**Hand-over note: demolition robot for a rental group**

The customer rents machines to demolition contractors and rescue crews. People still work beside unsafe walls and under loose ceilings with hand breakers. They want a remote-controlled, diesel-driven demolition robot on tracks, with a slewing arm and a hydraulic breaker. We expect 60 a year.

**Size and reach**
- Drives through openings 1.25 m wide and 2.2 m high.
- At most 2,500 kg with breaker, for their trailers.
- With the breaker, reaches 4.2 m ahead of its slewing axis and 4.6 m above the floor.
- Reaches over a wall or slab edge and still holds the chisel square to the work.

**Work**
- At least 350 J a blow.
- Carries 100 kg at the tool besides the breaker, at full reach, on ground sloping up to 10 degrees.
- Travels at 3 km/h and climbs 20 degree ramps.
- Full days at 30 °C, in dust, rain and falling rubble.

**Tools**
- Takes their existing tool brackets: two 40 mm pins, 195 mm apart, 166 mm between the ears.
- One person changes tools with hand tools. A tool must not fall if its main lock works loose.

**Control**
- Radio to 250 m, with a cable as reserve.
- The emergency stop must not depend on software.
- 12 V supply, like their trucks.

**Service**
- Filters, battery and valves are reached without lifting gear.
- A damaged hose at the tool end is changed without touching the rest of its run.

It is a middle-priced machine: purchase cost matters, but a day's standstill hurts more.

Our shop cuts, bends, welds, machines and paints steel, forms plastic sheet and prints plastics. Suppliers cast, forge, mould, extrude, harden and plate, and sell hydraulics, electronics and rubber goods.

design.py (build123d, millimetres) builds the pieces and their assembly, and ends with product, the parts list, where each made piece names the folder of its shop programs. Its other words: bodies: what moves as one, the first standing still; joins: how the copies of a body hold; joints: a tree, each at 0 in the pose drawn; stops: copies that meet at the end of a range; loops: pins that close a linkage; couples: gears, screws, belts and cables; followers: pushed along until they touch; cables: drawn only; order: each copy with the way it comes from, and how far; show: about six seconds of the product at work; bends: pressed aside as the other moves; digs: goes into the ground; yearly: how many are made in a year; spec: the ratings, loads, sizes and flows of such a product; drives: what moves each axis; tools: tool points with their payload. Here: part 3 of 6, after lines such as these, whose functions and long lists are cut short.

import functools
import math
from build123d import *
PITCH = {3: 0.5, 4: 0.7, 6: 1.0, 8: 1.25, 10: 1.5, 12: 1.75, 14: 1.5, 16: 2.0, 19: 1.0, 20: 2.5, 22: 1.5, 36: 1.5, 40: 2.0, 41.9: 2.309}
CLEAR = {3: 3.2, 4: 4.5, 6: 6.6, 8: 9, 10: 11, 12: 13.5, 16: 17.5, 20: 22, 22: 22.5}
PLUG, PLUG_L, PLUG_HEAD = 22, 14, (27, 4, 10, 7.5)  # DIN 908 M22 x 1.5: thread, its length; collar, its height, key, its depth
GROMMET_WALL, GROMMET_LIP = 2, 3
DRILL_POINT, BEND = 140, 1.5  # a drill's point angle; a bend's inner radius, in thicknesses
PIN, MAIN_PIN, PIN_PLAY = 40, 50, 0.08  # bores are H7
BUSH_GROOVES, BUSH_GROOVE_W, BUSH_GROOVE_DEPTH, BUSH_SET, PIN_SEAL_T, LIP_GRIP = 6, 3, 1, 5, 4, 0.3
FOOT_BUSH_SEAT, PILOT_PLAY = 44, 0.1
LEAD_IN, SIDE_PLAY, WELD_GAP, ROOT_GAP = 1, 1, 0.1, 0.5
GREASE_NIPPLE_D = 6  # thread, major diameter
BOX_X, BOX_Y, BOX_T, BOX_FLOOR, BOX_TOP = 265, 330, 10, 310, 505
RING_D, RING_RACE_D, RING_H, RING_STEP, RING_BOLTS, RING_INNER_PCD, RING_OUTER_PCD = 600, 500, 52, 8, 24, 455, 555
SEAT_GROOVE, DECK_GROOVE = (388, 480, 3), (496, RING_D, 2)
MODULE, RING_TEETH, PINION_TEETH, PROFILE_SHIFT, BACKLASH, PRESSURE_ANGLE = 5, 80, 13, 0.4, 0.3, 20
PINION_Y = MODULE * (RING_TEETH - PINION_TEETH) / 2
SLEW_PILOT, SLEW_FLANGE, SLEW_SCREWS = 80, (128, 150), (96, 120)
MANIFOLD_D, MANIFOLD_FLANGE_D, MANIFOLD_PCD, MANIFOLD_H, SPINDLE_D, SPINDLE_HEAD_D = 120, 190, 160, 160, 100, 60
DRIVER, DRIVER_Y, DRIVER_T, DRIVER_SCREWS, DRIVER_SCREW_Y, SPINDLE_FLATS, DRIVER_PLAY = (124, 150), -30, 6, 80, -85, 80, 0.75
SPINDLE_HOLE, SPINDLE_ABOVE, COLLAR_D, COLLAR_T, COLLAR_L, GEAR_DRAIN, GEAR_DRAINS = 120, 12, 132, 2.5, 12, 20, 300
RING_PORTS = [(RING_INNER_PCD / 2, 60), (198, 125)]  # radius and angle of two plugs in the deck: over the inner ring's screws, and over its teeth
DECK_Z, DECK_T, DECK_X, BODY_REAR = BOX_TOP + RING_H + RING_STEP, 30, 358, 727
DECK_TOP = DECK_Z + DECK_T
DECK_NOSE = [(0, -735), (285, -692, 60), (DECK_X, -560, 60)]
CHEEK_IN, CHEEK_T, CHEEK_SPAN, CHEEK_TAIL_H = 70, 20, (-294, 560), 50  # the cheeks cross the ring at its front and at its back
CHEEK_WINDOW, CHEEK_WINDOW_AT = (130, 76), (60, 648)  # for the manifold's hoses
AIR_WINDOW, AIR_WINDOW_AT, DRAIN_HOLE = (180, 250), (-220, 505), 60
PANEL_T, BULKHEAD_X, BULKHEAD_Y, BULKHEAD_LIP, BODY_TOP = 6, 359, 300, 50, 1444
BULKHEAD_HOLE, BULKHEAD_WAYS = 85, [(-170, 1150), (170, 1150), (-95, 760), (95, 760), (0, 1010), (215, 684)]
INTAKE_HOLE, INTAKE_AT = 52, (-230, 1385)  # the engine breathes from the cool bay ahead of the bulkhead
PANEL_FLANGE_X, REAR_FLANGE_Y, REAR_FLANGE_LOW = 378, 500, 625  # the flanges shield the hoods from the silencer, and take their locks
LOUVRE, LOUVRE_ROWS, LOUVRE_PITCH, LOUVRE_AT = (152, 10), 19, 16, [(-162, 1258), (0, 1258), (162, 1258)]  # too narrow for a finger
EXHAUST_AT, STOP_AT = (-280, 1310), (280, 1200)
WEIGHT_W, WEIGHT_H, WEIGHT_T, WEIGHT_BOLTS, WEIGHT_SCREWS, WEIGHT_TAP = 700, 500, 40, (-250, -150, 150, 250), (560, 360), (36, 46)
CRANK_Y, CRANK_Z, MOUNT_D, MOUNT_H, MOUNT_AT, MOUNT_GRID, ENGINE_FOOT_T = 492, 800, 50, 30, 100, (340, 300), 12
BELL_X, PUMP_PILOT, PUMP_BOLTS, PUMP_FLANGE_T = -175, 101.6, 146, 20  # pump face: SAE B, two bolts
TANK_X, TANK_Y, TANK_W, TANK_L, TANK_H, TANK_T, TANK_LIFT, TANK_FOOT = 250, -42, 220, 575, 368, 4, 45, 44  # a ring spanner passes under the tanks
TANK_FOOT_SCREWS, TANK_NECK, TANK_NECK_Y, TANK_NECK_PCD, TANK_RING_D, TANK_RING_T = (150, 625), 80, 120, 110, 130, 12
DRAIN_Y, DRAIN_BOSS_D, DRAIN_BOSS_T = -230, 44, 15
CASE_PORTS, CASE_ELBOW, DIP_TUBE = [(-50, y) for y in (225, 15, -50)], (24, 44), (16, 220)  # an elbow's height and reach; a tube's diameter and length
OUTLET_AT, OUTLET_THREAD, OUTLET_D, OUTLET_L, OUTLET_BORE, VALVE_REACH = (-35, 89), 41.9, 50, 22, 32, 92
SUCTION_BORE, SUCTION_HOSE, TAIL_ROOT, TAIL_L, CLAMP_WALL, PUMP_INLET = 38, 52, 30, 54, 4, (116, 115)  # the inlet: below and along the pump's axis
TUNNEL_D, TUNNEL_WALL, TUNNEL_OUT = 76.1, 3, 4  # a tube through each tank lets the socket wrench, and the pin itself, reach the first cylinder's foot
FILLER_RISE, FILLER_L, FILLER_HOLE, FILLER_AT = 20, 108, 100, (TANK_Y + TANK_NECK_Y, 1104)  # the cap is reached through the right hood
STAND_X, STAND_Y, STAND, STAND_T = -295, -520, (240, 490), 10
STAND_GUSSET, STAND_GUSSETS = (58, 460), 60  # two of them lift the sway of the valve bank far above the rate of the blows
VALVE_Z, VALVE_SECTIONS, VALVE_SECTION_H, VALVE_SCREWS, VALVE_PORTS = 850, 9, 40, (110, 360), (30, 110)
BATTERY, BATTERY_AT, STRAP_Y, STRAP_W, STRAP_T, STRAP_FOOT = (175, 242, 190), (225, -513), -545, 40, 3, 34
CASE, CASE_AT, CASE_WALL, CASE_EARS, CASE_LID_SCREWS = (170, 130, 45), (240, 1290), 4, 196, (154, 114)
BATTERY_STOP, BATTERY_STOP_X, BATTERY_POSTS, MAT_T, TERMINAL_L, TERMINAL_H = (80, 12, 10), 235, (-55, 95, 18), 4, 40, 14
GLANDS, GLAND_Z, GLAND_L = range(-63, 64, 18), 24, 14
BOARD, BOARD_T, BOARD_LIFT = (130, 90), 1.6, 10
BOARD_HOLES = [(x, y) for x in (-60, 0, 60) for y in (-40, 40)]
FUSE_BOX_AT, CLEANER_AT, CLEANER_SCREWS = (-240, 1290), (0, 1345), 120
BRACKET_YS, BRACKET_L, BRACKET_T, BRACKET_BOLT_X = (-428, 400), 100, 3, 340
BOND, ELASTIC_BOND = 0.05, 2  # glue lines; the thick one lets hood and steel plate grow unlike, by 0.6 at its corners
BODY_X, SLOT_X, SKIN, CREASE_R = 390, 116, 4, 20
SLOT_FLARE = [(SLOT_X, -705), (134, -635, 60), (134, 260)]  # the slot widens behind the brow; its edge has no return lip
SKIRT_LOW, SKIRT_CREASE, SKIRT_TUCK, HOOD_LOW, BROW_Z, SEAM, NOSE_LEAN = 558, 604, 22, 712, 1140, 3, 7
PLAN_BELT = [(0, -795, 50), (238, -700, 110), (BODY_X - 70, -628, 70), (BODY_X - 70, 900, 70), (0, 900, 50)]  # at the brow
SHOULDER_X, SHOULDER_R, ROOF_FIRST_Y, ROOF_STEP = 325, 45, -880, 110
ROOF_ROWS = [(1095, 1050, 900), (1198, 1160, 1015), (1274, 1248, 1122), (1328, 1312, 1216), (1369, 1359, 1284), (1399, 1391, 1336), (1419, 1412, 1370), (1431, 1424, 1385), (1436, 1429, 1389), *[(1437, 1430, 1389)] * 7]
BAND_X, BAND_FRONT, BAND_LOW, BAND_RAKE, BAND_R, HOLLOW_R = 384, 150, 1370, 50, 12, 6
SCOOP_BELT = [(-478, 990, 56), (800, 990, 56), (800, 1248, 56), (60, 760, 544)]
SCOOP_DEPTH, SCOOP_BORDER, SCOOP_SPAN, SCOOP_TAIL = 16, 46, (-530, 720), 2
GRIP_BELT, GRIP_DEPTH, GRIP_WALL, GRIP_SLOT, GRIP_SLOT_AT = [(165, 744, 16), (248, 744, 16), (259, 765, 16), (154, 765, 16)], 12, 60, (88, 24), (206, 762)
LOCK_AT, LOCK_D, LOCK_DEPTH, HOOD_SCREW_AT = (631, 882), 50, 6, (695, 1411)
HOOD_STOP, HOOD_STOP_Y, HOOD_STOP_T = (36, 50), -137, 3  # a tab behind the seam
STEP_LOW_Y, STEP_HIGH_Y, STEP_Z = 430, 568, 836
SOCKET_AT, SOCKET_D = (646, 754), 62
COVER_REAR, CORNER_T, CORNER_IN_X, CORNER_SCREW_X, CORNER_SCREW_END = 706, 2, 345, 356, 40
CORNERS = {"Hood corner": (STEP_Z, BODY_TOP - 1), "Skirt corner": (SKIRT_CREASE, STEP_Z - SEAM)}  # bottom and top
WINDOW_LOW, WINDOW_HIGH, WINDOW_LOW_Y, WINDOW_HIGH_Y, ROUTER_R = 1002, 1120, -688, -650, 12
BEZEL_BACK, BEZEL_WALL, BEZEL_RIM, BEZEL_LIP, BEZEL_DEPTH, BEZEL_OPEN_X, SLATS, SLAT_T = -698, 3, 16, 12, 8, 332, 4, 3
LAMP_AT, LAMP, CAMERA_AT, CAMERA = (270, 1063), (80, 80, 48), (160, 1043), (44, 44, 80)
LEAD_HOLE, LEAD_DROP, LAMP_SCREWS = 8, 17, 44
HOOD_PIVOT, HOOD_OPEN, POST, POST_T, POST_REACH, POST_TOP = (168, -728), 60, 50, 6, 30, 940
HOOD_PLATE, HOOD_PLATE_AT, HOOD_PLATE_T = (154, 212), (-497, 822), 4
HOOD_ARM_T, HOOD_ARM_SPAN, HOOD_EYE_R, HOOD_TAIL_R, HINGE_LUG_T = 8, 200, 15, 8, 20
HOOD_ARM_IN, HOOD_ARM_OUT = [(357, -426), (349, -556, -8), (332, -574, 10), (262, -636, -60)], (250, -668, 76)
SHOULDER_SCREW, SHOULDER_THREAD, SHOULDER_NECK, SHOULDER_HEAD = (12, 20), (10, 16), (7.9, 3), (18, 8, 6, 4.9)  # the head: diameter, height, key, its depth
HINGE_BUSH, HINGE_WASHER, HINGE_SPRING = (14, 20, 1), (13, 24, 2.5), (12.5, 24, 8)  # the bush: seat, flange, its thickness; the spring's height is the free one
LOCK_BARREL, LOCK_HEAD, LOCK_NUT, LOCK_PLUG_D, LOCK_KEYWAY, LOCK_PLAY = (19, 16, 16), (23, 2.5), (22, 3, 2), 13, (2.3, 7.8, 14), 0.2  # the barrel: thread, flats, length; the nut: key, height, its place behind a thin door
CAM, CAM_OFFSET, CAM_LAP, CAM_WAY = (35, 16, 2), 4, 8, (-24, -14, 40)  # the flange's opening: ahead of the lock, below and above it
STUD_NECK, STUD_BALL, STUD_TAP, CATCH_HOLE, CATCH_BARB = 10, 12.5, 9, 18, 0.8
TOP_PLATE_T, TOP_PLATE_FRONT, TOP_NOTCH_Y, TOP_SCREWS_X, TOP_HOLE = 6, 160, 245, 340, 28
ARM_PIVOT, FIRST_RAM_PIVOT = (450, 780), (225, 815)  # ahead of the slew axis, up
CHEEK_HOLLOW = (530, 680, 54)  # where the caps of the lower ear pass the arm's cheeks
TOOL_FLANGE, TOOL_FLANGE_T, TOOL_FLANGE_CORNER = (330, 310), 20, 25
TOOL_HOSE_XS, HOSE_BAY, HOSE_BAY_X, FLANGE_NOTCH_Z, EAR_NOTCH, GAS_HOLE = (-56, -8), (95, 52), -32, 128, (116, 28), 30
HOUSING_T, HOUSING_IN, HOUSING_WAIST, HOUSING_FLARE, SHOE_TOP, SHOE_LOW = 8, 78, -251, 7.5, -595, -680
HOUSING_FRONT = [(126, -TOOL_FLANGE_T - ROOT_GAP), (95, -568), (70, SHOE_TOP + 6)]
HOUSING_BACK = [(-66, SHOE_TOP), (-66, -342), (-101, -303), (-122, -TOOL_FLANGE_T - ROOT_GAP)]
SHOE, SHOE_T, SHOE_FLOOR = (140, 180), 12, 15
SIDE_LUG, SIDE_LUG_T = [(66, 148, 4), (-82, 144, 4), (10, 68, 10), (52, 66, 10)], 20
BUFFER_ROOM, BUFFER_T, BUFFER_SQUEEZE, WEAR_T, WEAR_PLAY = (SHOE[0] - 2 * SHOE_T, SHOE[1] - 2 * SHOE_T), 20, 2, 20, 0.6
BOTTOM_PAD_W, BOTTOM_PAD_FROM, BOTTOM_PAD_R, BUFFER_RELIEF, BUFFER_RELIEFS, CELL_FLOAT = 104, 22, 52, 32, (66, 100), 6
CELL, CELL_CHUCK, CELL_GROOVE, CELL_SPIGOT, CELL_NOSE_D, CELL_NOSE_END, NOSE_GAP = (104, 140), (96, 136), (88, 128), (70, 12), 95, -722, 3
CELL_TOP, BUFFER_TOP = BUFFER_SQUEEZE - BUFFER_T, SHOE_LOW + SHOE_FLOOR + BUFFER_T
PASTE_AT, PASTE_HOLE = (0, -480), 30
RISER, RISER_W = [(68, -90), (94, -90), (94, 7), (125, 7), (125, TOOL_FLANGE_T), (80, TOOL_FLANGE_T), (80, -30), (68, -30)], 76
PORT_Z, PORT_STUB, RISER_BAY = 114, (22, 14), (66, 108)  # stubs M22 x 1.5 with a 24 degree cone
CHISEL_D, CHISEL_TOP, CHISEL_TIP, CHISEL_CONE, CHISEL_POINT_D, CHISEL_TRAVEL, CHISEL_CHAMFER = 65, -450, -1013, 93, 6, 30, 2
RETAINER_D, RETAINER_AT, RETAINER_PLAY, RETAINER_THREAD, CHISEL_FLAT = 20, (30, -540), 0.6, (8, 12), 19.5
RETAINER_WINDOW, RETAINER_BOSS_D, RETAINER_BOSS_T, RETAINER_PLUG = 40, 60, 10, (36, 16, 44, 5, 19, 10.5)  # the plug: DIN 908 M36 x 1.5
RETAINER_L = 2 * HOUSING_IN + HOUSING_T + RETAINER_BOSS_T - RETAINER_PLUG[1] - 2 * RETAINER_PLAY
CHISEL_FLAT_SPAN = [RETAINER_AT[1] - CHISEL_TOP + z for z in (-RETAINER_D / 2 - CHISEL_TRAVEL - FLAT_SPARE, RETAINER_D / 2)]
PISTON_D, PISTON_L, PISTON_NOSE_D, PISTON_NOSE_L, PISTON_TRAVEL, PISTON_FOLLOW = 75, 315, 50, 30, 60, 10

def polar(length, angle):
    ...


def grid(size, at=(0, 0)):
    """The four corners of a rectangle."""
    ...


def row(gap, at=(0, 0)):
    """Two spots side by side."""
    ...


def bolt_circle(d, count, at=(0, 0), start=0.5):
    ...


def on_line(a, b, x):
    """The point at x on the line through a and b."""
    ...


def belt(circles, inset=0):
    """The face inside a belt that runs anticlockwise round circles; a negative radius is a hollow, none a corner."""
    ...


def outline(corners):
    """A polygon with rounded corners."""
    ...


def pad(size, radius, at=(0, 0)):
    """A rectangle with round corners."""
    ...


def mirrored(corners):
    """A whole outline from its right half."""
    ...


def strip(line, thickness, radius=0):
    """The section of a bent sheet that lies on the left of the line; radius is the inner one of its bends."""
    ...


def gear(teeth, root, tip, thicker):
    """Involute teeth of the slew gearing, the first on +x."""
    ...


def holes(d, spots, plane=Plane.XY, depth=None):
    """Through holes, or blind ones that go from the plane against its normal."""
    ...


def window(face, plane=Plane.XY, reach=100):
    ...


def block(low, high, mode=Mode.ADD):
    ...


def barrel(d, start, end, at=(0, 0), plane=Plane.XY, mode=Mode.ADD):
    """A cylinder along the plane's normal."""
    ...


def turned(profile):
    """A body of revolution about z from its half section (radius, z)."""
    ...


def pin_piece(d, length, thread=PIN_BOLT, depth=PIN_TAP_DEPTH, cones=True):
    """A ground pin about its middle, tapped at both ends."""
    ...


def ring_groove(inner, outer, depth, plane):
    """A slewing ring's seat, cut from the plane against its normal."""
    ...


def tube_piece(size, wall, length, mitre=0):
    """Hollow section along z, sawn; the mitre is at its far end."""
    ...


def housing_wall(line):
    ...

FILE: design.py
def make_housing_front():
    return housing_wall(HOUSING_FRONT)


def make_housing_back():
    return housing_wall(HOUSING_BACK)


def make_retainer_boss():
    with BuildPart() as part:
        barrel(RETAINER_BOSS_D, 0, RETAINER_BOSS_T)
        holes(RETAINER_PLUG[0], [(0, 0)])
    return part.part


def make_housing_shoe():
    return tube_piece(SHOE, SHOE_T, SHOE_TOP - SHOE_LOW - SHOE_FLOOR)


def make_shoe_plate():
    with BuildPart() as part:
        extrude(pad(SHOE, 2 * SHOE_T), SHOE_FLOOR)
        holes(CELL_NOSE_D + 2 * NOSE_GAP, [(0, 0)])
    return part.part


def make_side_lug():
    with BuildPart() as part:
        extrude(outline(SIDE_LUG), SIDE_LUG_T)
    return part.part


def make_top_buffer():
    with BuildPart() as part:
        extrude(pad([side - WEAR_PLAY for side in BUFFER_ROOM], SHOE_T), BUFFER_T)
        holes(CELL_SPIGOT[0], [(0, 0)])
        holes(BUFFER_RELIEF, grid(BUFFER_RELIEFS))
    return part.part


def make_bottom_buffer():
    """One of two pads beside the cell's nose."""
    edge = (BUFFER_ROOM[1] - WEAR_PLAY) / 2
    with BuildPart() as part:
        extrude(outline(mirrored([(BOTTOM_PAD_W / 2, BOTTOM_PAD_FROM), (BOTTOM_PAD_W / 2, edge, SHOE_T)])), BUFFER_T)
        holes(2 * BOTTOM_PAD_R, [(0, 0)])
    return part.part


def make_wear_frame():
    """One half."""
    with BuildPart() as part:
        extrude(pad([side - WEAR_PLAY for side in BUFFER_ROOM], SHOE_T), WEAR_T)
        window(pad([side + WEAR_PLAY for side in CELL_GROOVE], 10))
        split(bisect_by=Plane.YZ.offset(WEAR_PLAY / 2))
    return part.part


PASTE_PLANE = Plane.XZ.offset(CELL[1] / 2)


def make_percussion_cell():
    """Along z, down from the bracket: gas head, cylinder, thrust ring, chuck with its wear bush."""
    low, groove, seat = BUFFER_TOP - BUFFER_SQUEEZE, BUFFER_TOP + CELL_FLOAT, CHISEL_TOP + CHISEL_TRAVEL
    shoulder = groove + WEAR_T + WEAR_PLAY
    with BuildPart() as part:
        extrude(Plane.XY.offset(shoulder) * pad(CELL, 14), CELL_TOP - shoulder)
        extrude(Plane.XY.offset(groove) * pad(CELL_GROOVE, 10), shoulder - groove)
        extrude(Plane.XY.offset(low) * pad(CELL_CHUCK, 10), groove - low)
        barrel(CELL_SPIGOT[0], CELL_TOP, CELL_TOP + CELL_SPIGOT[1])
        for side in (-1, 1):  # port blocks
            extrude(Plane.YZ.offset(HOSE_BAY_X) * outline([(side * y, z) for y, z in RISER[::side]]), RISER_W / 2, both=True)
            for x in TOOL_HOSE_XS:
                barrel(PORT_STUB[0], TOOL_FLANGE_T, TOOL_FLANGE_T + PORT_STUB[1], (x, side * PORT_Z))
        turned([(0, low), (0, CELL_NOSE_END), (CELL_NOSE_D / 2 - 8, CELL_NOSE_END), (CELL_NOSE_D / 2, CELL_NOSE_END + 10), (CELL_NOSE_D / 2, low)])
        barrel(CHISEL_D + 0.2, CELL_NOSE_END, seat, mode=Mode.SUBTRACT)
        barrel(PISTON_NOSE_D + 0.1, seat, seat + PISTON_NOSE_L, mode=Mode.SUBTRACT)
        barrel(PISTON_D + 0.1, seat + PISTON_NOSE_L - PISTON_FOLLOW, seat + PISTON_L + PISTON_TRAVEL, mode=Mode.SUBTRACT)
        holes(RETAINER_D + 0.1, [RETAINER_AT], Plane.XZ)
        holes(GREASE_NIPPLE_D, [PASTE_AT], PASTE_PLANE, CELL[1] / 2)
    return part.part


def make_percussion_piston():
    with BuildPart() as part:
        barrel(PISTON_NOSE_D, 0, PISTON_NOSE_L)
        barrel(PISTON_D, PISTON_NOSE_L, PISTON_L)
    return part.part


def make_chisel():
    """Along z, from its head down. The flat's ends are rounded to the retainer."""
    r, length = CHISEL_D / 2, CHISEL_TOP - CHISEL_TIP
    with BuildPart() as part:
        turned([(0, 0), (r - CHISEL_CHAMFER, 0), (r, -CHISEL_CHAMFER), (r, CHISEL_CONE - length), (CHISEL_POINT_D / 2, -length), (0, -length)])
        window(pad((CHISEL_D, CHISEL_FLAT_SPAN[1] - CHISEL_FLAT_SPAN[0]), RETAINER_D / 2, (CHISEL_FLAT + r, sum(CHISEL_FLAT_SPAN) / 2)), Plane.XZ)
    return part.part


def make_chisel_retainer():
    """Tapped for a puller."""
    return pin_piece(RETAINER_D, RETAINER_L, *RETAINER_THREAD, cones=False)

# ======== Slewing ring, slew drive, rotary manifold ========

RACE_Z = RING_STEP + (RING_H - RING_STEP) / 2
RING_PITCH_R, PINION_PITCH_R = MODULE * RING_TEETH / 2, MODULE * PINION_TEETH / 2


def make_slew_inner_ring():
    r, pilot, foot = RING_RACE_D / 2 - 0.1, (SEAT_GROOVE[1] - PILOT_PLAY) / 2, -SEAT_GROOVE[2]
    with BuildPart() as part:
        turned([(RING_PITCH_R - 10, foot), (pilot - LEAD_IN / 2, foot), (pilot, foot + LEAD_IN / 2), (pilot, 2), (r, 2), (r, RACE_Z - 9), (r + 9, RACE_Z), (r, RACE_Z + 9), (r, RING_H), (RING_PITCH_R - 10, RING_H)])
        window(gear(RING_TEETH, RING_PITCH_R - MODULE * (1 - PROFILE_SHIFT), RING_PITCH_R + MODULE * (1.25 + PROFILE_SHIFT), BACKLASH / 2))
        holes(CLEAR[12], bolt_circle(RING_INNER_PCD, RING_BOLTS))
        holes(20, bolt_circle(RING_INNER_PCD, RING_BOLTS), Plane.XY.offset(RING_H), 13)
    return part.part


RING_TOP, RING_RIM = RING_STEP + RING_H + DECK_GROOVE[2], (RING_D - PILOT_PLAY) / 2
RACE_NIPPLES = [Plane((side * RING_RIM, 0, RACE_Z), z_dir=(side, 0, 0)) for side in (-1, 1)]


def make_slew_outer_ring():
    r = RING_RACE_D / 2
    with BuildPart() as part:
        turned([(r, RING_STEP), (RING_RIM, RING_STEP), (RING_RIM, RING_TOP - LEAD_IN / 2), (RING_RIM - LEAD_IN / 2, RING_TOP), (r, RING_TOP), (r, RACE_Z + 9), (r + 9, RACE_Z), (r, RACE_Z - 9)])
        holes(12, bolt_circle(RING_OUTER_PCD, RING_BOLTS), Plane.XY.offset(RING_TOP), 28)
        for plane in RACE_NIPPLES:
            holes(GREASE_NIPPLE_D, [(0, 0)], plane, RING_RIM - r)
    return part.part


def make_slew_motor():
    """Orbital motor on its spring brake; z = 0 is the deck."""
    with BuildPart() as part:
        extrude(pad(SLEW_FLANGE, 15), 18)
        barrel(SLEW_PILOT - 0.1, -DECK_T + 2, 0)
        barrel(124, 18, 120)
        barrel(104, 120, 235)
        block((-42, -38, 235), (42, 38, 280))  # cross-port relief valves
        barrel(45.1, -DECK_T, 110, mode=Mode.SUBTRACT)
        holes(CLEAR[12], grid(SLEW_SCREWS))
    return part.part


def make_slew_pinion():
    top = -DECK_T - RING_STEP
    with BuildPart() as part:
        extrude(Plane.XY.offset(top) * gear(PINION_TEETH, PINION_PITCH_R - MODULE * (1.25 - PROFILE_SHIFT), PINION_PITCH_R + MODULE * (1 + PROFILE_SHIFT) - 0.5, -BACKLASH / 2), RING_H - 6, dir=(0, 0, -1))
        barrel(45, top, 109.5)
    return part.part


def make_manifold_housing():
    with BuildPart() as part:
        barrel(MANIFOLD_FLANGE_D, 0, 14)
        barrel(MANIFOLD_D, -MANIFOLD_H, 0)
        barrel(80.1, 15 - MANIFOLD_H, 14, mode=Mode.SUBTRACT)
        barrel(96.2, 15 - MANIFOLD_H, 25.6 - MANIFOLD_H, mode=Mode.SUBTRACT)
        holes(CLEAR[10], bolt_circle(MANIFOLD_PCD, 4))
    return part.part


def make_manifold_spindle():
    top = DECK_TOP - BOX_TOP
    with BuildPart() as part:
        barrel(80, 15.5 - MANIFOLD_H, 15)
        barrel(96, 15.5 - MANIFOLD_H, 25.5 - MANIFOLD_H)  # retaining plate
        barrel(SPINDLE_D, 14.1, top + SPINDLE_ABOVE)
        for side in (-1, 1):  # flats for the driver
            extrude(Plane.XY.offset(top + COLLAR_T + 0.5) * pad((20, SPINDLE_D), 0, (side * (SPINDLE_FLATS / 2 + 10), 0)), SPINDLE_ABOVE, mode=Mode.SUBTRACT)
        barrel(SPINDLE_HEAD_D, top, top + 85)  # ports
        barrel(44, top + 85, top + 130)  # slip ring and encoder
    return part.part


DRIVER_SPOTS = row(DRIVER_SCREWS, (0, DRIVER_SCREW_Y))


def make_manifold_driver():
    """A fork on the spindle's flats: it turns the spindle, and lets it float."""
    with BuildPart() as part:
        extrude(pad(DRIVER, 8, (0, DRIVER_Y)), DRIVER_T)
        window(pad((SPINDLE_FLATS + 2 * DRIVER_PLAY, SPINDLE_D + 10), 6))
        holes(CLEAR[8], DRIVER_SPOTS)
    return part.part


def make_spindle_collar():
    """z = 0 is the deck. It grips hole and spindle, which turn as one; its thin web lets the spindle float."""
    r, seat = SPINDLE_D / 2 - 2 * LIP_GRIP, SPINDLE_HOLE / 2 + 2 * LIP_GRIP
    with BuildPart() as part:
        turned([(r, COLLAR_T), (r, -4), (r + 3, -4), (r + 3, 0), (seat - 4, 0), (seat - 4, -COLLAR_L), (seat - 1, -COLLAR_L), (seat, 2 - COLLAR_L), (seat, 0), (COLLAR_D / 2, 0), (COLLAR_D / 2 - 2, COLLAR_T)])
    return part.part


# ======== Deck and machinery ========

PANEL_Y, POST_L = BODY_REAR - PANEL_T, POST_TOP - DECK_TOP
WEIGHT_Y, PANEL_BEND = PANEL_Y - WEIGHT_T / 2, (BEND + 1) * PANEL_T
MOUNTS = grid(MOUNT_GRID, (MOUNT_AT, CRANK_Y))
STRAP_SCREWS = BATTERY[0] + 2 * STRAP_T + STRAP_FOOT + 6
TOP_SCREWS = row(2 * TOP_SCREWS_X, (0, BULKHEAD_Y - 32)) + row(2 * TOP_SCREWS_X, (0, BODY_REAR - 32))
WEIGHT_SPOTS = grid(WEIGHT_SCREWS, (0, DECK_TOP + WEIGHT_H / 2))
CORNER_SPOTS = [spot for low, high in CORNERS.values() for z in (low + CORNER_SCREW_END, high - CORNER_SCREW_END) for spot in row(2 * CORNER_SCREW_X, (0, z))]
PORT_SPOTS = [tuple(polar(*port))[:2] for port in RING_PORTS]


def deck_blank():
    with BuildPart() as part:
        extrude(outline(mirrored([(*DECK_NOSE[0], 500), *DECK_NOSE[1:], (DECK_X, PANEL_Y, 5)])), DECK_T)
        holes(SPINDLE_HOLE, [(0, 0)])
        holes(SLEW_PILOT, [(0, PINION_Y)])
        holes(CLEAR[12], bolt_circle(RING_OUTER_PCD, RING_BOLTS))
        holes(CLEAR[16], [(x, WEIGHT_Y) for x in WEIGHT_BOLTS])
        holes(12, grid(SLEW_SCREWS, (0, PINION_Y)))
        holes(10, MOUNTS + grid(TANK_FOOT_SCREWS, (TANK_X, TANK_Y)) + grid(TANK_FOOT_SCREWS, (-TANK_X, TANK_Y)))
        holes(PLUG, PORT_SPOTS)
        holes(DRAIN_HOLE, [*row(2 * TANK_X, (0, TANK_Y + DRAIN_Y)), (MOUNT_AT, CRANK_Y)])  # under the drain plugs of the tanks and the sump
        window(pad(AIR_WINDOW, 40, AIR_WINDOW_AT))
        holes(8, DRIVER_SPOTS + row(STRAP_SCREWS, (BATTERY_AT[0], STRAP_Y)) + [spot for y in BRACKET_YS for spot in row(2 * BRACKET_BOLT_X, (0, y))])
    return part.part


def make_deck_plate():
    with BuildPart() as part:
        add(deck_blank())
        ring_groove(*DECK_GROOVE, -Plane.XY)
    return part.part


def make_arm_cheek():
    with BuildPart() as part:
        extrude(belt([(CHEEK_SPAN[0], DECK_TOP), (CHEEK_SPAN[1], DECK_TOP), (CHEEK_SPAN[1], DECK_TOP + 20), (*CHEEK_HOLLOW[:2], -CHEEK_HOLLOW[2]), (*ARM_PIVOT, 62), (*FIRST_RAM_PIVOT, 55), (CHEEK_SPAN[0], DECK_TOP + CHEEK_TAIL_H)]), CHEEK_T)
        window(pad(CHEEK_WINDOW, 25, CHEEK_WINDOW_AT))
        holes(MAIN_PIN, [ARM_PIVOT])
        holes(PIN, [FIRST_RAM_PIVOT])
    return part.part


def make_bulkhead():
    face, top = BULKHEAD_Y - PANEL_T, BODY_TOP - PANEL_BEND
    with BuildPart() as part:
        block((-BULKHEAD_X, face, DECK_TOP), (BULKHEAD_X, BULKHEAD_Y, top))
        extrude(Plane.YZ * strip([(BULKHEAD_Y, top - 5), (BULKHEAD_Y, BODY_TOP), (BULKHEAD_Y - BULKHEAD_LIP, BODY_TOP)], PANEL_T), BULKHEAD_X, both=True)
        holes(BULKHEAD_HOLE, BULKHEAD_WAYS, Plane.XZ)
        holes(INTAKE_HOLE, [INTAKE_AT], Plane.XZ)
        holes(6, row(CASE_EARS, CASE_AT) + row(CASE_EARS, FUSE_BOX_AT), Plane.XZ)
        holes(CLEAR[8], row(CLEANER_SCREWS, CLEANER_AT), Plane.XZ)
        holes(6, TOP_SCREWS[:2], Plane.XY.offset(BODY_TOP), PANEL_T)
    return part.part


def make_rear_panel():
    half, top, (ahead, below, above) = PANEL_FLANGE_X - PANEL_BEND, BODY_TOP - PANEL_BEND, CAM_WAY
    with BuildPart() as part:
        extrude(Plane.XZ.offset(-BODY_REAR) * outline([(0, DECK_Z), (DECK_X, DECK_Z), (half, DECK_TOP + 10), (half, top), (0, top)]), PANEL_T)
        extrude(Plane.XY.offset(REAR_FLANGE_LOW) * strip([(PANEL_FLANGE_X, REAR_FLANGE_Y), (PANEL_FLANGE_X, BODY_REAR), (half - 5, BODY_REAR)], PANEL_T), top - 5 - REAR_FLANGE_LOW)
        extrude(Plane.YZ * strip([(BODY_REAR, top - 5), (BODY_REAR, BODY_TOP), (BODY_REAR - BULKHEAD_LIP, BODY_TOP)], PANEL_T), half - 10)
        mirror(about=Plane.YZ)
        with BuildSketch(Plane.XZ.offset(-BODY_REAR)):
            with Locations(*LOUVRE_AT), GridLocations(0, LOUVRE_PITCH, 1, LOUVRE_ROWS):
                SlotOverall(*LOUVRE)
        extrude(amount=PANEL_T, mode=Mode.SUBTRACT)
        holes(60, [EXHAUST_AT], Plane.XZ)
        holes(CLEAR[22], [STOP_AT], Plane.XZ)
        holes(CLEAR[12], WEIGHT_SPOTS, Plane.XZ)
        holes(6, CORNER_SPOTS, Plane.XZ)
        window(Pos(*LOCK_AT) * outline([(ahead, below, 5), (CAM[0] - CAM_LAP, below, 5), (CAM[0] - CAM_LAP, above, 5), (ahead, above, 5)]), Plane.YZ, BODY_X)
        holes(CATCH_HOLE, [HOOD_SCREW_AT], Plane.YZ)
        holes(CLEAR[22], [SOCKET_AT], Plane.YZ)
        holes(6, TOP_SCREWS[2:], Plane.XY.offset(BODY_TOP), PANEL_T)
    return part.part


def make_counterweight():
    with BuildPart() as part:
        extrude(pad((WEIGHT_W, WEIGHT_H), 15, (0, DECK_TOP + WEIGHT_H / 2)), WEIGHT_T)
        holes(12, WEIGHT_SPOTS)
        for x in WEIGHT_BOLTS:
            with Locations(Location((x, DECK_TOP, WEIGHT_T / 2), (-90, 0, 0))):
                add(tapped_room(16, *WEIGHT_TAP), mode=Mode.SUBTRACT)
    return part.part


def tapped_room(thread, depth, floor):
    r, core = thread / 2, (thread - PITCH[thread]) / 2
    with BuildPart() as part:
        turned([(0, 0), (r, 0), (r, depth), (core, depth), (core, floor), (0, floor + core / math.tan(math.radians(59)))])
    return part.part


def make_hinge_post():
    return tube_piece((POST, POST), POST_T, POST_L)


def make_hinge_lug():
    half = POST / 2 - 2 * POST_T
    with BuildPart() as part:
        extrude(belt([(0, 0, half), (half, POST_REACH), (-half, POST_REACH)]), HINGE_LUG_T)
        holes(SHOULDER_THREAD[0], [(0, 0)])
    return part.part


def make_valve_stand():
    with BuildPart() as part:
        extrude(outline(mirrored([(STAND[0] / 2, DECK_TOP), (STAND[0] / 2 - 35, DECK_TOP + STAND[1], 20)])), STAND_T)
        holes(CLEAR[10], grid(VALVE_SCREWS, (0, VALVE_Z)))
    return part.part


def make_stand_gusset():
    """x outward from the stand, y up from the deck."""
    depth, height = STAND_GUSSET
    with BuildPart() as part:
        extrude(outline([(0, 0), (depth, 0), (depth, height / 4, 100), (15, height, 5), (0, height)]), STAND_T)
    return part.part


def make_valve_bank():
    """Sections stacked along y between an inlet and an end plate; z = 0 is the stand."""
    half = (VALVE_SECTIONS / 2 + 1) * VALVE_SECTION_H
    with BuildPart() as part:
        extrude(pad((150, 2 * half), 6), 95)
        for y in ((k - (VALVE_SECTIONS - 1) / 2) * VALVE_SECTION_H for k in range(VALVE_SECTIONS)):
            block((75, y - 18, 15), (135, y + 18, 80))  # proportional driver
            for spot in row(2 * VALVE_PORTS[0], (0, y)):  # work ports
                barrel(26, 95, VALVE_PORTS[1], spot)
        holes(10, grid(VALVE_SCREWS), Plane.XY.offset(20), 20)
    return part.part


def make_engine_mount():
    with BuildPart() as part:
        barrel(MOUNT_D, 0, MOUNT_H)
        barrel(10, -18, 0)
        holes(10, [(0, 0)], Plane.XY.offset(MOUNT_H), 16)
    return part.part


ENGINE_FOOT_Z = DECK_TOP + MOUNT_H - CRANK_Z
ENGINE_FEET = grid(MOUNT_GRID, (MOUNT_AT, 0))


def make_diesel_engine():
    """Three cylinders in line along x, about the crankshaft."""
    tail = (EXHAUST_AT[0], EXHAUST_AT[1] - CRANK_Z)
    with BuildPart() as part:
        extrude(Plane.YZ.offset(-110) * outline(mirrored([(85, -175, 15), (105, -70), (105, 60), (80, 120), (80, 300)])), 410)  # sump, block and head
        extrude(Plane.XY.offset(300) * pad((380, 130), 25, (95, 0)), 55)  # rocker cover
        barrel(320, BELL_X, -110, plane=Plane.YZ)  # flywheel housing
        barrel(125, 300, 335, plane=Plane.YZ)  # crankshaft pulley
        barrel(100, 300, 335, (0, 190), Plane.YZ)  # water pump
        barrel(108, 120, 245, (-128, 130), Plane.YZ)  # alternator
        barrel(80, -40, 110, (-135, 0), Plane.YZ)  # starter
        block((-30, -125, 215), (230, 125, 265))  # inlet and exhaust manifolds
        block((170, -55, 355), (270, 55, 385))  # engine controller
        barrel(70, 60, 160, (-75, -118))  # fuel filter and water separator
        barrel(24, -185, -175, (MOUNT_AT, 0))  # drain plug
        barrel(60, 265, tail[1], (-15, 100))  # lagged pipe
        barrel(140, tail[0] - 35, 25, (100, tail[1]), Plane.YZ)  # silencer in its insulating jacket
        barrel(45, -100, CRANK_Y - BODY_REAR - 8, tail, Plane.XZ)
        for x, y in ENGINE_FEET:
            block((x - 28, min(0, y * 1.18), ENGINE_FOOT_Z), (x + 28, max(0, y * 1.18), ENGINE_FOOT_Z + ENGINE_FOOT_T))
            block((x - 28, min(0, y * 0.78), ENGINE_FOOT_Z), (x + 28, max(0, y * 0.78), -40))
        holes(CLEAR[10], ENGINE_FEET, Plane.XY.offset(ENGINE_FOOT_Z + ENGINE_FOOT_T), ENGINE_FOOT_T)
        barrel(PUMP_PILOT + 0.1, BELL_X, BELL_X + 12, plane=Plane.YZ, mode=Mode.SUBTRACT)
        barrel(22.2, BELL_X, BELL_X + 45, plane=Plane.YZ, mode=Mode.SUBTRACT)
        holes(12, row(PUMP_BOLTS), Plane.YZ.offset(BELL_X + 26), 26)
    return part.part


def hose_tail(plane):
    """Three barbs for the suction hose, along the plane's normal."""
    r, pitch = SUCTION_BORE / 2, TAIL_L / 3
    barbs = [corner for k in range(3) for corner in ((r - 0.5, TAIL_ROOT + (k + 0.5) * pitch), (r + 1, TAIL_ROOT + (k + 0.5) * pitch), (r - 1, TAIL_ROOT + (k + 1) * pitch))]
    revolve(plane.location * (Plane.XZ * outline([(0, 0), (r + CLAMP_WALL, 0), (r + CLAMP_WALL, TAIL_ROOT), (r - 0.5, TAIL_ROOT), *barbs, (0, TAIL_ROOT + TAIL_L)])), Axis(plane.origin, plane.z_dir))


def make_piston_pump():
    with BuildPart() as part:
        extrude(belt([(-PUMP_BOLTS / 2, 0, 15), (0, 0, 60), (PUMP_BOLTS / 2, 0, 15), (0, 0, 60)]), PUMP_FLANGE_T)
        barrel(PUMP_PILOT, -9, 0)
        barrel(22, -41, 0)  # splined shaft
        extrude(pad((108, 112), 20), 180)
        block((-35, 50, 70), (35, 100, 165))  # load-sensing and power regulator
        barrel(OUTLET_D, 0, PUMP_INLET[0] + OUTLET_D / 2, (0, PUMP_INLET[1]), Plane.XZ)  # inlet elbow
        hose_tail(Plane((0, -PUMP_INLET[0], PUMP_INLET[1]), z_dir=(1, 0, 0)))
        barrel(OUTLET_BORE, 0, TAIL_ROOT + TAIL_L, (-PUMP_INLET[0], PUMP_INLET[1]), Plane.YZ, Mode.SUBTRACT)
        holes(CLEAR[12] + 1, row(PUMP_BOLTS))
    return part.part


def make_air_cleaner():
    with BuildPart() as part:
        barrel(120, -160, 160, (0, 72), Plane.YZ)
        chamfer(part.edges().filter_by(GeomType.CIRCLE), 10)
        block((-80, -25, 0), (80, 25, 25))
        holes(8, row(CLEANER_SCREWS), Plane.XY.offset(14), 14)
    return part.part


TANK_TOP, TANK_IN = TANK_LIFT + TANK_H, TANK_L / 2 - TANK_T
TUNNEL_AT = (-FIRST_RAM_PIVOT[0] - TANK_Y, FIRST_RAM_PIVOT[1] - DECK_TOP)


def make_tank_end():
    with BuildPart() as part:
        extrude(Plane.YZ * strip([(TANK_IN, TANK_TOP), (TANK_IN, 0), (TANK_L / 2 + TANK_FOOT, 0)], TANK_T), TANK_W / 2, both=True)
        holes(CLEAR[10], grid(TANK_FOOT_SCREWS))
    return part.part


def make_tank_outlet_end():
    """The oil leaves 40 over the floor, and floods the pump."""
    with BuildPart() as part:
        add(make_tank_end())
        holes(OUTLET_BORE + 4, [OUTLET_AT], Plane.XZ)
    return part.part


def make_tank_outlet():
    with BuildPart() as part:
        barrel(OUTLET_D, 0, OUTLET_L)
        holes(OUTLET_THREAD, [(0, 0)])
    return part.part


def make_suction_valve():
    """Along z from the tank's socket; its tail points along -x."""
    reach = VALVE_REACH - OUTLET_L
    with BuildPart() as part:
        barrel(OUTLET_THREAD, 4 - OUTLET_L, 0)
        barrel(OUTLET_D - 4, 0, reach)
        with BuildSketch():  # swivel nut
            RegularPolygon(27.5, 6, major_radius=False)
        extrude(amount=18)
        with Locations((0, 0, reach)):
            Sphere(TAIL_ROOT)
        hose_tail(Plane((0, 0, reach), z_dir=(-1, 0, 0)))
        barrel(16, 0, 46, (0, reach), Plane.XZ)
        extrude(Plane.XZ.offset(42) * pad((56, 16), 7, (0, reach)), 14)
        barrel(OUTLET_BORE, 4 - OUTLET_L, reach, mode=Mode.SUBTRACT)
        holes(OUTLET_BORE, [(0, 0)], Plane((-TAIL_ROOT - TAIL_L, 0, reach), z_dir=(-1, 0, 0)), TAIL_ROOT + TAIL_L)
    return part.part


def make_hose_clamp():
    """Two shells, drawn as one, round the hose; their rim grips the tail's root."""
    end = TAIL_ROOT + TAIL_L - CLAMP_WALL
    with BuildPart() as part:
        barrel(SUCTION_HOSE + 2 * CLAMP_WALL, TAIL_ROOT - CLAMP_WALL, end)
        for side in (-1, 1):  # lugs with their bolts
            block((side * (SUCTION_HOSE / 2 + 7) - 7, -10, TAIL_ROOT), (side * (SUCTION_HOSE / 2 + 7) + 7, 10, end))
        barrel(SUCTION_HOSE, TAIL_ROOT, end, mode=Mode.SUBTRACT)
        holes(SUCTION_BORE + 2 * CLAMP_WALL, [(0, 0)])
    return part.part


def make_case_elbow():
    """Its nipple points along +x."""
    (height, reach), (tube, length) = CASE_ELBOW, DIP_TUBE
    with BuildPart() as part:
        with BuildSketch():
            RegularPolygon(13.5, 6, major_radius=False)
        extrude(amount=height + 13)
        barrel(PLUG, -PLUG_L, 0)
        barrel(tube, -length, 0)
        barrel(18, 0, reach, (0, height), Plane.YZ)
        barrel(tube - 3, -length, height, mode=Mode.SUBTRACT)
        barrel(tube - 4, 0, reach, (0, height), Plane.YZ, Mode.SUBTRACT)
    return part.part


def make_tank_tunnel():
    with BuildPart() as part:
        Cylinder(TUNNEL_D / 2, TANK_W + 2 * TUNNEL_OUT)
        holes(TUNNEL_D - 2 * TUNNEL_WALL, [(0, 0)])
    return part.part


def make_drain_boss():
    with BuildPart() as part:
        barrel(DRAIN_BOSS_D, 0, DRAIN_BOSS_T)
        holes(PLUG, [(0, 0)])
    return part.part


def make_tank_floor():
    with BuildPart() as part:
        extrude(Plane.XZ * strip([(-TANK_W / 2, TANK_LIFT), (TANK_W / 2, TANK_LIFT), (TANK_W / 2, TANK_TOP - TANK_T)], TANK_T), TANK_IN, both=True)
        holes(PLUG + 4, [(0, DRAIN_Y)])
        holes(TUNNEL_D + WELD_GAP, [TUNNEL_AT], Plane.YZ)
    return part.part


def make_tank_lid():
    with BuildPart() as part:
        extrude(Plane.XZ * strip([(TANK_W / 2, TANK_TOP), (-TANK_W / 2, TANK_TOP), (-TANK_W / 2, TANK_LIFT + TANK_T)], TANK_T), TANK_IN, both=True)
        holes(TANK_NECK, [(0, TANK_NECK_Y)])
        holes(TUNNEL_D + WELD_GAP, [TUNNEL_AT], Plane.YZ)
    return part.part


def make_oil_tank_lid():
    with BuildPart() as part:
        add(make_tank_lid())
        holes(PLUG + 4, CASE_PORTS)
    return part.part


def make_tank_ring():
    """Welded on the lid, which shuts its tapped holes from below."""
    with BuildPart() as part:
        barrel(TANK_RING_D, 0, TANK_RING_T)
        holes(TANK_NECK, [(0, 0)])
        holes(6, bolt_circle(TANK_NECK_PCD, 4))
    return part.part


def tank_head(height, pipe, depth):
    with BuildPart() as part:
        barrel(TANK_RING_D, 0, 8)
        barrel(TANK_NECK, 8, height)
        chamfer(part.edges().sort_by(Axis.Z)[-1], 6)
        barrel(TANK_NECK - 4, -depth, 0)
        barrel(pipe, 30 - TANK_H - TANK_RING_T, 0)
        holes(CLEAR[6], bolt_circle(TANK_NECK_PCD, 4))
    return part.part


def make_oil_filter():
    return tank_head(90, 32, 220)


def make_fuel_filler():
    neck = Plane((0, 0, 45), z_dir=(-math.cos(math.radians(FILLER_RISE)), 0, math.sin(math.radians(FILLER_RISE))))
    with BuildPart() as part:
        add(tank_head(80, 14, 60))
        barrel(48, 0, FILLER_L, plane=neck)
        barrel(66, FILLER_L - 8, FILLER_L + 12, plane=neck)  # cap
    return part.part


def make_battery():
    width, length, height = BATTERY
    with BuildPart() as part:
        extrude(pad((width, length), 8), height)
        fillet(part.faces().sort_by(Axis.Z)[-1].edges(), 6)
        for side in (-1, 1):
            barrel(18, height, height + BATTERY_POSTS[2], (BATTERY_POSTS[0], side * BATTERY_POSTS[1]))
    return part.part


def battery_terminal(fused):
    """About its post, with the cable's lug on +y."""
    with BuildPart() as part:
        extrude(belt([(0, 0, 15), (0, TERMINAL_L - 10, 10)]), TERMINAL_H)
        if fused:
            block((-11, 16, TERMINAL_H), (11, TERMINAL_L - 4, 2 * TERMINAL_H))
        holes(18, [(0, 0)])
    return part.part


def make_battery_mat():
    with BuildPart() as part:
        extrude(pad(BATTERY[:2], 8), MAT_T)
    return part.part


def make_battery_stop():
    with BuildPart() as part:
        extrude(pad(BATTERY_STOP[:2], 3), BATTERY_STOP[2])
    return part.part


def make_battery_strap():
    x, top = BATTERY[0] / 2 + WELD_GAP, BATTERY[2] + MAT_T
    with BuildPart() as part:
        extrude(Plane.XZ * strip(mirrored([(x + STRAP_FOOT + 2, 0), (x, 0), (x, top)])[::-1], STRAP_T), STRAP_W / 2, both=True)
        holes(CLEAR[8], row(STRAP_SCREWS))
    return part.part


def make_controller_case():
    width, depth, height = CASE
    with BuildPart() as part:
        extrude(pad((width, depth), 8), height)
        extrude(pad((CASE_EARS + 20, 40), 8), CASE_WALL)
        extrude(Plane.XY.offset(CASE_WALL) * pad((width - 2 * CASE_WALL, depth - 2 * CASE_WALL), 4), height, mode=Mode.SUBTRACT)
        for spot in grid(CASE_LID_SCREWS):
            barrel(12, 0, height, spot)
        for spot in BOARD_HOLES:
            barrel(7, 0, BOARD_LIFT, spot)
        holes(3, BOARD_HOLES, Plane.XY.offset(BOARD_LIFT), 7)
        holes(4, grid(CASE_LID_SCREWS), Plane.XY.offset(height), 12)
        holes(CLEAR[6], row(CASE_EARS))
        for x in GLANDS:
            barrel(16, depth / 2, depth / 2 + GLAND_L, (x, GLAND_Z), Plane.XZ)
        holes(LEAD_HOLE + 0.5, [(x, GLAND_Z) for x in GLANDS], Plane.XZ.offset(depth / 2 + GLAND_L), GLAND_L + CASE_WALL)
    return part.part


def make_controller_lid():
    with BuildPart() as part:
        extrude(pad(CASE[:2], 8), CASE_WALL)
        holes(CLEAR[4], grid(CASE_LID_SCREWS))
    return part.part


def make_controller_board():
    with BuildPart() as part:
        extrude(pad(BOARD, 0), BOARD_T)
        holes(CLEAR[3], BOARD_HOLES)
    return part.part


def make_fuse_box():
    with BuildPart() as part:
        extrude(pad((160, 110), 10), 55)
        extrude(pad((CASE_EARS + 20, 40), 8), CASE_WALL)
        holes(CLEAR[6], row(CASE_EARS))
    return part.part


def make_stop_button():
    """For a 22 mm panel hole; z = 0 is the panel's face."""
    with BuildPart() as part:
        turned([(0, -50), (10.5, -50), (10.5, -16), (11, -16), (11, 0), (15, 0), (15, 8), (10, 8), (10, 16), (20, 18), (20, 26, 3), (0, 30)])
    return part.part


def make_tether_socket():
    with BuildPart() as part:
        turned([(0, -28), (10.5, -28), (10.5, -16), (11, -16), (11, 0), (SOCKET_D / 2 - 2, 0), (SOCKET_D / 2 - 2, 11), (23, 11), (23, 4), (16, 4), (16, 8), (0, 8)])
    return part.part


def make_master_switch():
    """For a 22 mm panel hole, with its key."""
    with BuildPart() as part:
        turned([(0, -28), (10.5, -28), (10.5, -16), (11, -16), (11, 0), (SOCKET_D / 2 - 2, 0), (SOCKET_D / 2 - 2, 11), (23, 11), (23, 4), (0, 4)])
        extrude(Plane.XY.offset(4) * pad((8, 36), 3), 14)
    return part.part


# ======== Hood, skirt and top cheeks: the left ones are drawn, the right ones mirrored ========

def plan_at(z, inset):
    return Pos(0, (BROW_Z - z) * math.tan(math.radians(NOSE_LEAN)), z) * belt(PLAN_BELT, inset)


def side_prism(face, start=SLOT_X, end=BODY_X + 20, mode=Mode.ADD):
    """What an outline in the side view covers."""
    extrude(Plane.YZ.offset(start) * face, end - start, mode=mode)


@functools.cache
def plan_body(inset):
    """Nose and side, leaning forward."""
    with BuildPart() as part:
        extrude(plan_at(SKIRT_CREASE, inset), 950, dir=(0, -math.sin(math.radians(NOSE_LEAN)), math.cos(math.radians(NOSE_LEAN))))
    return part.part


def roof_rib(k, inset):
    """A cross section of the roof: crown, shoulder, and the facet that falls to the side's crease."""
    before, after = max(k - 1, 0), min(k + 1, len(ROOF_ROWS) - 1)
    rise = [(b - a) / ((after - before) * ROOF_STEP) for a, b in zip(ROOF_ROWS[before], ROOF_ROWS[after])]
    lines = []
    for i, (x0, x1) in enumerate(((SLOT_X, SHOULDER_X), (SHOULDER_X, BODY_X))):
        fall = (ROOF_ROWS[k][i + 1] - ROOF_ROWS[k][i]) / (x1 - x0)
        lines.append([(x, ROOF_ROWS[k][j] - inset * math.hypot(1, fall, rise[j])) for x, j in ((x0, i), (x1, i + 1))])
    gap = [on_line(*lines[0], x)[1] - on_line(*lines[1], x)[1] for x in (0, 1)]
    shoulder = on_line(*lines[0], gap[0] / (gap[0] - gap[1]))
    near, far = SLOT_X - 50, BODY_X + 10
    return Plane.XZ.offset(-ROOF_FIRST_Y - k * ROOF_STEP) * outline([(near, SKIRT_CREASE + 20), (far, SKIRT_CREASE + 20), on_line(*lines[1], far), (*shoulder, SHOULDER_R - inset), on_line(*lines[0], near)])


def blend(part, radius, keep):
    """Rounds the creases whose middle is kept."""
    sides = {}
    for face in part.faces():
        for edge in face.edges():
            sides.setdefault(edge, []).append(face)
    angle = lambda faces, spot: faces[0].normal_at(spot).get_angle(faces[-1].normal_at(spot))
    fillet([edge for edge, faces in sides.items() if keep(edge @ 0.5) and angle(faces, edge @ 0.5) > 5], radius)


@functools.cache
def hood_body(inset):
    """The hood's outer face, or with the wall as inset the face that lies on the tool."""
    side, grow, wall = Plane.YZ.offset(BODY_X - inset), inset * math.tan(math.radians(22.5)), math.radians(GRIP_WALL)
    with BuildPart() as scoop:  # the long hollow in the side, which fades to the rear
        loft([side.offset(SCOOP_DEPTH * f) * belt(SCOOP_BELT, -SCOOP_BORDER * f - inset / 6) for f in (0.2, -1.1)], ruled=True)
        split(bisect_by=Plane((BODY_X - inset, SCOOP_SPAN[1], 0), z_dir=(SCOOP_SPAN[1] - SCOOP_SPAN[0] + 200, -SCOOP_DEPTH, 0)).offset(-SCOOP_TAIL))
    with BuildPart() as band:  # the upright band under the top housing
        rake = [(BAND_FRONT + inset / math.sin(math.radians(BAND_RAKE)) + (z - BAND_LOW) / math.tan(math.radians(BAND_RAKE)), z) for z in (BODY_TOP + 30, BAND_LOW - 24)]
        side_prism(outline([*rake, *[(BODY_REAR + 40, z) for _, z in rake[::-1]]]), SLOT_X - 50, BAND_X - inset)
        fillet(band.faces().sort_by(Axis.X)[-1].edges().sort_by(Axis.Y)[0], BAND_R - inset)
    on_cover = lambda spot: spot.X > SLOT_X - 45 and HOOD_LOW < spot.Z < BODY_TOP and spot.Y < BODY_REAR
    with BuildPart() as part:
        loft([roof_rib(k, inset) for k in range(len(ROOF_ROWS))])
        add(plan_body(inset), mode=Mode.INTERSECT)
        blend(part, CREASE_R - inset, on_cover)
        add(band.part)
        blend(part, HOLLOW_R + inset, on_cover)
        add(scoop.part, mode=Mode.SUBTRACT)
        blend(part, CREASE_R - inset, lambda spot: on_cover(spot) and spot.X > BODY_X - inset - 0.1)
        loft([side.offset(out) * belt(GRIP_BELT, -out / math.tan(wall) - inset * math.tan(wall / 2)) for out in (2, -GRIP_DEPTH)], ruled=True, mode=Mode.SUBTRACT)
        with Locations(side.offset(-LOCK_DEPTH).location * Pos(*LOCK_AT)):
            Cone(LOCK_D / 2 - LOCK_DEPTH + grow, LOCK_D / 2 + 2 + grow, LOCK_DEPTH + 2, align=(Align.CENTER, Align.CENTER, Align.MIN), mode=Mode.SUBTRACT)
        blend(part, BAND_R - inset, lambda spot: on_cover(spot) and spot.X > BODY_X - inset - 0.1)
        blend(part, HOLLOW_R + inset, on_cover)
    return part.part


def step_line(lift):
    """The seam between hood and skirt, from the nose to the rear."""
    run = lift * math.tan(math.atan2(STEP_Z - HOOD_LOW, STEP_HIGH_Y - STEP_LOW_Y) / 2)
    return [(-900, HOOD_LOW + lift), (STEP_LOW_Y - run, HOOD_LOW + lift, 30 - lift), (STEP_HIGH_Y - run, STEP_Z + lift, 30 + lift), (COVER_REAR, STEP_Z + lift)]

def lamp_window(inset, below=0):
    return [(-900, WINDOW_LOW + inset - below), (WINDOW_LOW_Y - inset + below, WINDOW_LOW + inset - below, 30), (WINDOW_HIGH_Y - inset + below, WINDOW_HIGH - inset, ROUTER_R - inset), (-900, WINDOW_HIGH - inset)]


HOOD_OPENINGS = [(GRIP_SLOT, 11, GRIP_SLOT_AT), ([size + LOCK_PLAY for size in LOCK_BARREL[:2]], 5, LOCK_AT)]


@functools.cache
def make_left_hood():
    with BuildPart() as part:
        add(hood_body(0))
        add(hood_body(SKIN), mode=Mode.SUBTRACT)
        side_prism(outline([*step_line(0), (COVER_REAR, BODY_TOP - 1), (-900, BODY_TOP - 1)]), mode=Mode.INTERSECT)
        side_prism(outline(lamp_window(0)), 0, mode=Mode.SUBTRACT)
        extrude(Plane.XY.offset(WINDOW_HIGH) * outline([(0, SLOT_FLARE[0][1]), *SLOT_FLARE, (0, SLOT_FLARE[-1][1])]), BODY_TOP - WINDOW_HIGH, mode=Mode.SUBTRACT)
        for size, radius, at in HOOD_OPENINGS:
            side_prism(pad(size, radius, at), BODY_X - 2 * GRIP_DEPTH, mode=Mode.SUBTRACT)
        holes(CLEAR[6], [HOOD_SCREW_AT], Plane.YZ)
    return part.part


@functools.cache
def skirt_body(inset):
    slope = SKIRT_TUCK / (SKIRT_CREASE - SKIRT_LOW)
    crease_z, low = SKIRT_CREASE + inset * math.tan(math.atan(slope) / 2), SKIRT_LOW - 20
    with BuildPart() as part:
        loft([plan_at(low, inset + (crease_z - low) * slope), plan_at(crease_z, inset), plan_at(STEP_Z + 20, inset)], ruled=True)
        fillet(part.edges().filter_by(lambda edge: abs((edge @ 0).Z - crease_z) + abs((edge @ 1).Z - crease_z) < 0.01), CREASE_R - inset)
    return part.part


@functools.cache
def make_left_skirt():
    with BuildPart() as part:
        add(skirt_body(0))
        add(skirt_body(SKIN), mode=Mode.SUBTRACT)
        side_prism(outline([*step_line(-SEAM), (COVER_REAR, SKIRT_LOW), (-900, SKIRT_LOW)]), mode=Mode.INTERSECT)
        holes(SOCKET_D, [SOCKET_AT], Plane.YZ)
    return part.part


def corner_piece(low, high):
    """About the middle of its height."""
    back, height = BODY_REAR + CORNER_T, high - low
    with BuildPart() as part:
        extrude(strip([(BODY_X, COVER_REAR + SEAM), (BODY_X, back), (CORNER_IN_X, back)], CORNER_T), height / 2, both=True)
        holes(CLEAR[6], [(CORNER_SCREW_X, way * (height / 2 - CORNER_SCREW_END)) for way in (-1, 1)], Plane.XZ)
    return part.part


def make_skirt_bracket():
    x = BODY_X - SKIN - BOND
    with BuildPart() as part:
        extrude(Plane.XZ * strip([(BRACKET_BOLT_X - 18, DECK_TOP), (DECK_X + 6, DECK_TOP), (x, DECK_TOP + 38), (x, HOOD_LOW - 15)], BRACKET_T), BRACKET_L / 2, both=True)
        holes(CLEAR[8], [(BRACKET_BOLT_X, 0)])
    return part.part


def make_hood_stop():
    with BuildPart() as part:
        extrude(pad(HOOD_STOP, 5), HOOD_STOP_T)
    return part.part


def make_hood_plate():
    with BuildPart() as part:
        extrude(pad(HOOD_PLATE, 3), HOOD_PLATE_T)
    return part.part


def make_hood_bond():
    with BuildPart() as part:
        extrude(pad(HOOD_PLATE, 3), ELASTIC_BOND - BOND)
    return part.part


def make_hood_arm():
    root, eye = BODY_X - SKIN - ELASTIC_BOND - HOOD_PLATE_T, (*HOOD_PIVOT, HOOD_EYE_R)
    tail = HOOD_PIVOT[0] - (POST_REACH - HOOD_TAIL_R) / math.sin(math.radians(HOOD_OPEN)), HOOD_PIVOT[1], HOOD_TAIL_R
    with BuildPart() as part:
        extrude(belt([(root, HOOD_ARM_IN[0][1]), *HOOD_ARM_IN, eye, tail, eye, HOOD_ARM_OUT, (root, 2 * HOOD_PLATE_AT[0] - HOOD_ARM_IN[0][1])]), HOOD_ARM_T)
        holes(HINGE_BUSH[0], [HOOD_PIVOT])
    return part.part


def make_hinge_bush():
    """Its flange lies from z = 0 up."""
    seat, flange, thickness = HINGE_BUSH
    with BuildPart() as part:
        barrel(seat, -HOOD_ARM_T, 0)
        chamfer(part.edges().sort_by(Axis.Z)[0], LEAD_IN / 2)
        barrel(flange, 0, thickness)
        holes(SHOULDER_SCREW[0] + 0.05, [(0, 0)])
    return part.part


def make_shoulder_screw():
    """The shoulder seats on z = 0."""
    (d, length), (thread, deep), (neck, relief), (head, height, key, socket) = SHOULDER_SCREW, SHOULDER_THREAD, SHOULDER_NECK, SHOULDER_HEAD
    with BuildPart() as part:
        barrel(head, length, length + height)
        barrel(thread, -deep, -relief)
        chamfer([part.edges().sort_by(Axis.Z)[k] for k in (0, -1)], 0.7)
        barrel(d, 0, length)
        barrel(neck, -relief, 0)
        with BuildSketch(Plane.XY.offset(length + height)):
            RegularPolygon(key / 2, 6, major_radius=False)
        extrude(amount=-socket, mode=Mode.SUBTRACT)
    return part.part


def make_lock_barrel():
    """The hood's face lies on z = 0."""
    (d, flats, length), (head, height) = LOCK_BARREL, LOCK_HEAD
    with BuildPart() as part:
        barrel(d, -length, 0)
        block((-d, -flats / 2, -length), (d, flats / 2, 0), Mode.INTERSECT)
        barrel(head, 0, height)
        chamfer(part.edges().group_by(Axis.Z)[-1], LEAD_IN)
        holes(LOCK_PLUG_D + 0.1, [(0, 0)])
    return part.part


def make_lock_plug():
    """Locked, its cam points to +x; the cam's tip is set toward the hood."""
    (reach, width, t), root = CAM, -LOCK_BARREL[2] - LOCK_PLAY
    step = LOCK_NUT[0] / 2
    with BuildPart() as part:
        barrel(LOCK_PLUG_D, root, LOCK_HEAD[1])
        extrude(Plane.XY.offset(LOCK_HEAD[1]) * pad(LOCK_KEYWAY[:2], 0), -LOCK_KEYWAY[2], mode=Mode.SUBTRACT)
        barrel(width, root - t, root)
        extrude(Plane.XZ * strip([(0, root - t), (step + t, root - t), (step + t + CAM_OFFSET, root - t + CAM_OFFSET), (reach, root - t + CAM_OFFSET)], t, t / 2), width / 2, both=True)
        with BuildSketch(Plane.XY.offset(root - t)):  # the cam's screw
            RegularPolygon(4, 6, major_radius=False)
        extrude(amount=-3.5)
    return part.part


def make_lock_nut():
    with BuildPart() as part:
        with BuildSketch(Plane.XY.offset(-LOCK_NUT[2])):
            RegularPolygon(LOCK_NUT[0] / 2, 6, major_radius=False)
        extrude(amount=-LOCK_NUT[1])
        holes(LOCK_BARREL[0] + 0.1, [(0, 0)])
    return part.part


def make_ball_stud():
    """Its ball lies just behind the catch."""
    neck = PANEL_T + 2 * GROMMET_WALL
    with BuildPart() as part:
        barrel(STUD_NECK, -neck - 1, 0)
        with Locations((0, 0, -neck - math.sqrt(STUD_BALL**2 - STUD_NECK**2) / 2)):
            Sphere(STUD_BALL / 2)
        holes(6, [(0, 0)], Plane.XY, STUD_TAP)
    return part.part


def make_hood_catch():
    """The panel lies from z = 0 up. The stud's ball spreads its barb behind the panel."""
    r, lip = CATCH_HOLE / 2, PANEL_T + GROMMET_WALL
    with BuildPart() as part:
        turned([(STUD_NECK / 2, -GROMMET_WALL), (r - CATCH_BARB, -GROMMET_WALL), (r + CATCH_BARB, 0), (r, 0), (r, PANEL_T), (r + GROMMET_LIP, PANEL_T), (r + GROMMET_LIP, lip), (STUD_NECK / 2, lip)])
    return part.part


@functools.cache
def make_left_bezel():
    """A frame with guard bars; a shelf and a back wall carry lamp and camera."""
    low, high, floor = WINDOW_LOW + BEZEL_RIM, WINDOW_HIGH - BEZEL_WALL - 1, BEZEL_BACK - BEZEL_WALL
    gap = (high - low + SLAT_T) / (SLATS + 1)
    with BuildPart() as lip:  # bonded behind the hood's wall
        side_prism(outline(lamp_window(1, BEZEL_LIP)))
        add(plan_body(SKIN + BOND), mode=Mode.INTERSECT)
    with BuildPart() as room:
        block((0, BEZEL_BACK, WINDOW_LOW - 50), (BODY_X, 0, WINDOW_HIGH))
        block((0, -900, WINDOW_LOW - 50), (BODY_X, 0, low - 2 * BEZEL_WALL))
        block((SLOT_X + BEZEL_WALL, -900, low - BEZEL_WALL), (BODY_X, floor, WINDOW_HIGH))
        add(plan_body(BEZEL_DEPTH), mode=Mode.INTERSECT)
    with BuildPart() as part:
        side_prism(outline(lamp_window(1)))
        add(plan_body(1), mode=Mode.INTERSECT)
        add(lip.part)
        add(room.part, mode=Mode.SUBTRACT)
        for k in range(SLATS + 1):  # between the bars
            block((SLOT_X + BEZEL_WALL, -900, low + k * gap), (BEZEL_OPEN_X + 4 * k, floor, low + (k + 1) * gap - SLAT_T), Mode.SUBTRACT)
        holes(CLEAR[6], [*row(LAMP_SCREWS, LAMP_AT), CAMERA_AT], Plane.XZ.offset(-floor), BEZEL_WALL)
        holes(LEAD_HOLE, [(x, z - LEAD_DROP) for x, z in (LAMP_AT, CAMERA_AT)], Plane.XZ.offset(-floor), BEZEL_WALL)
    return part.part
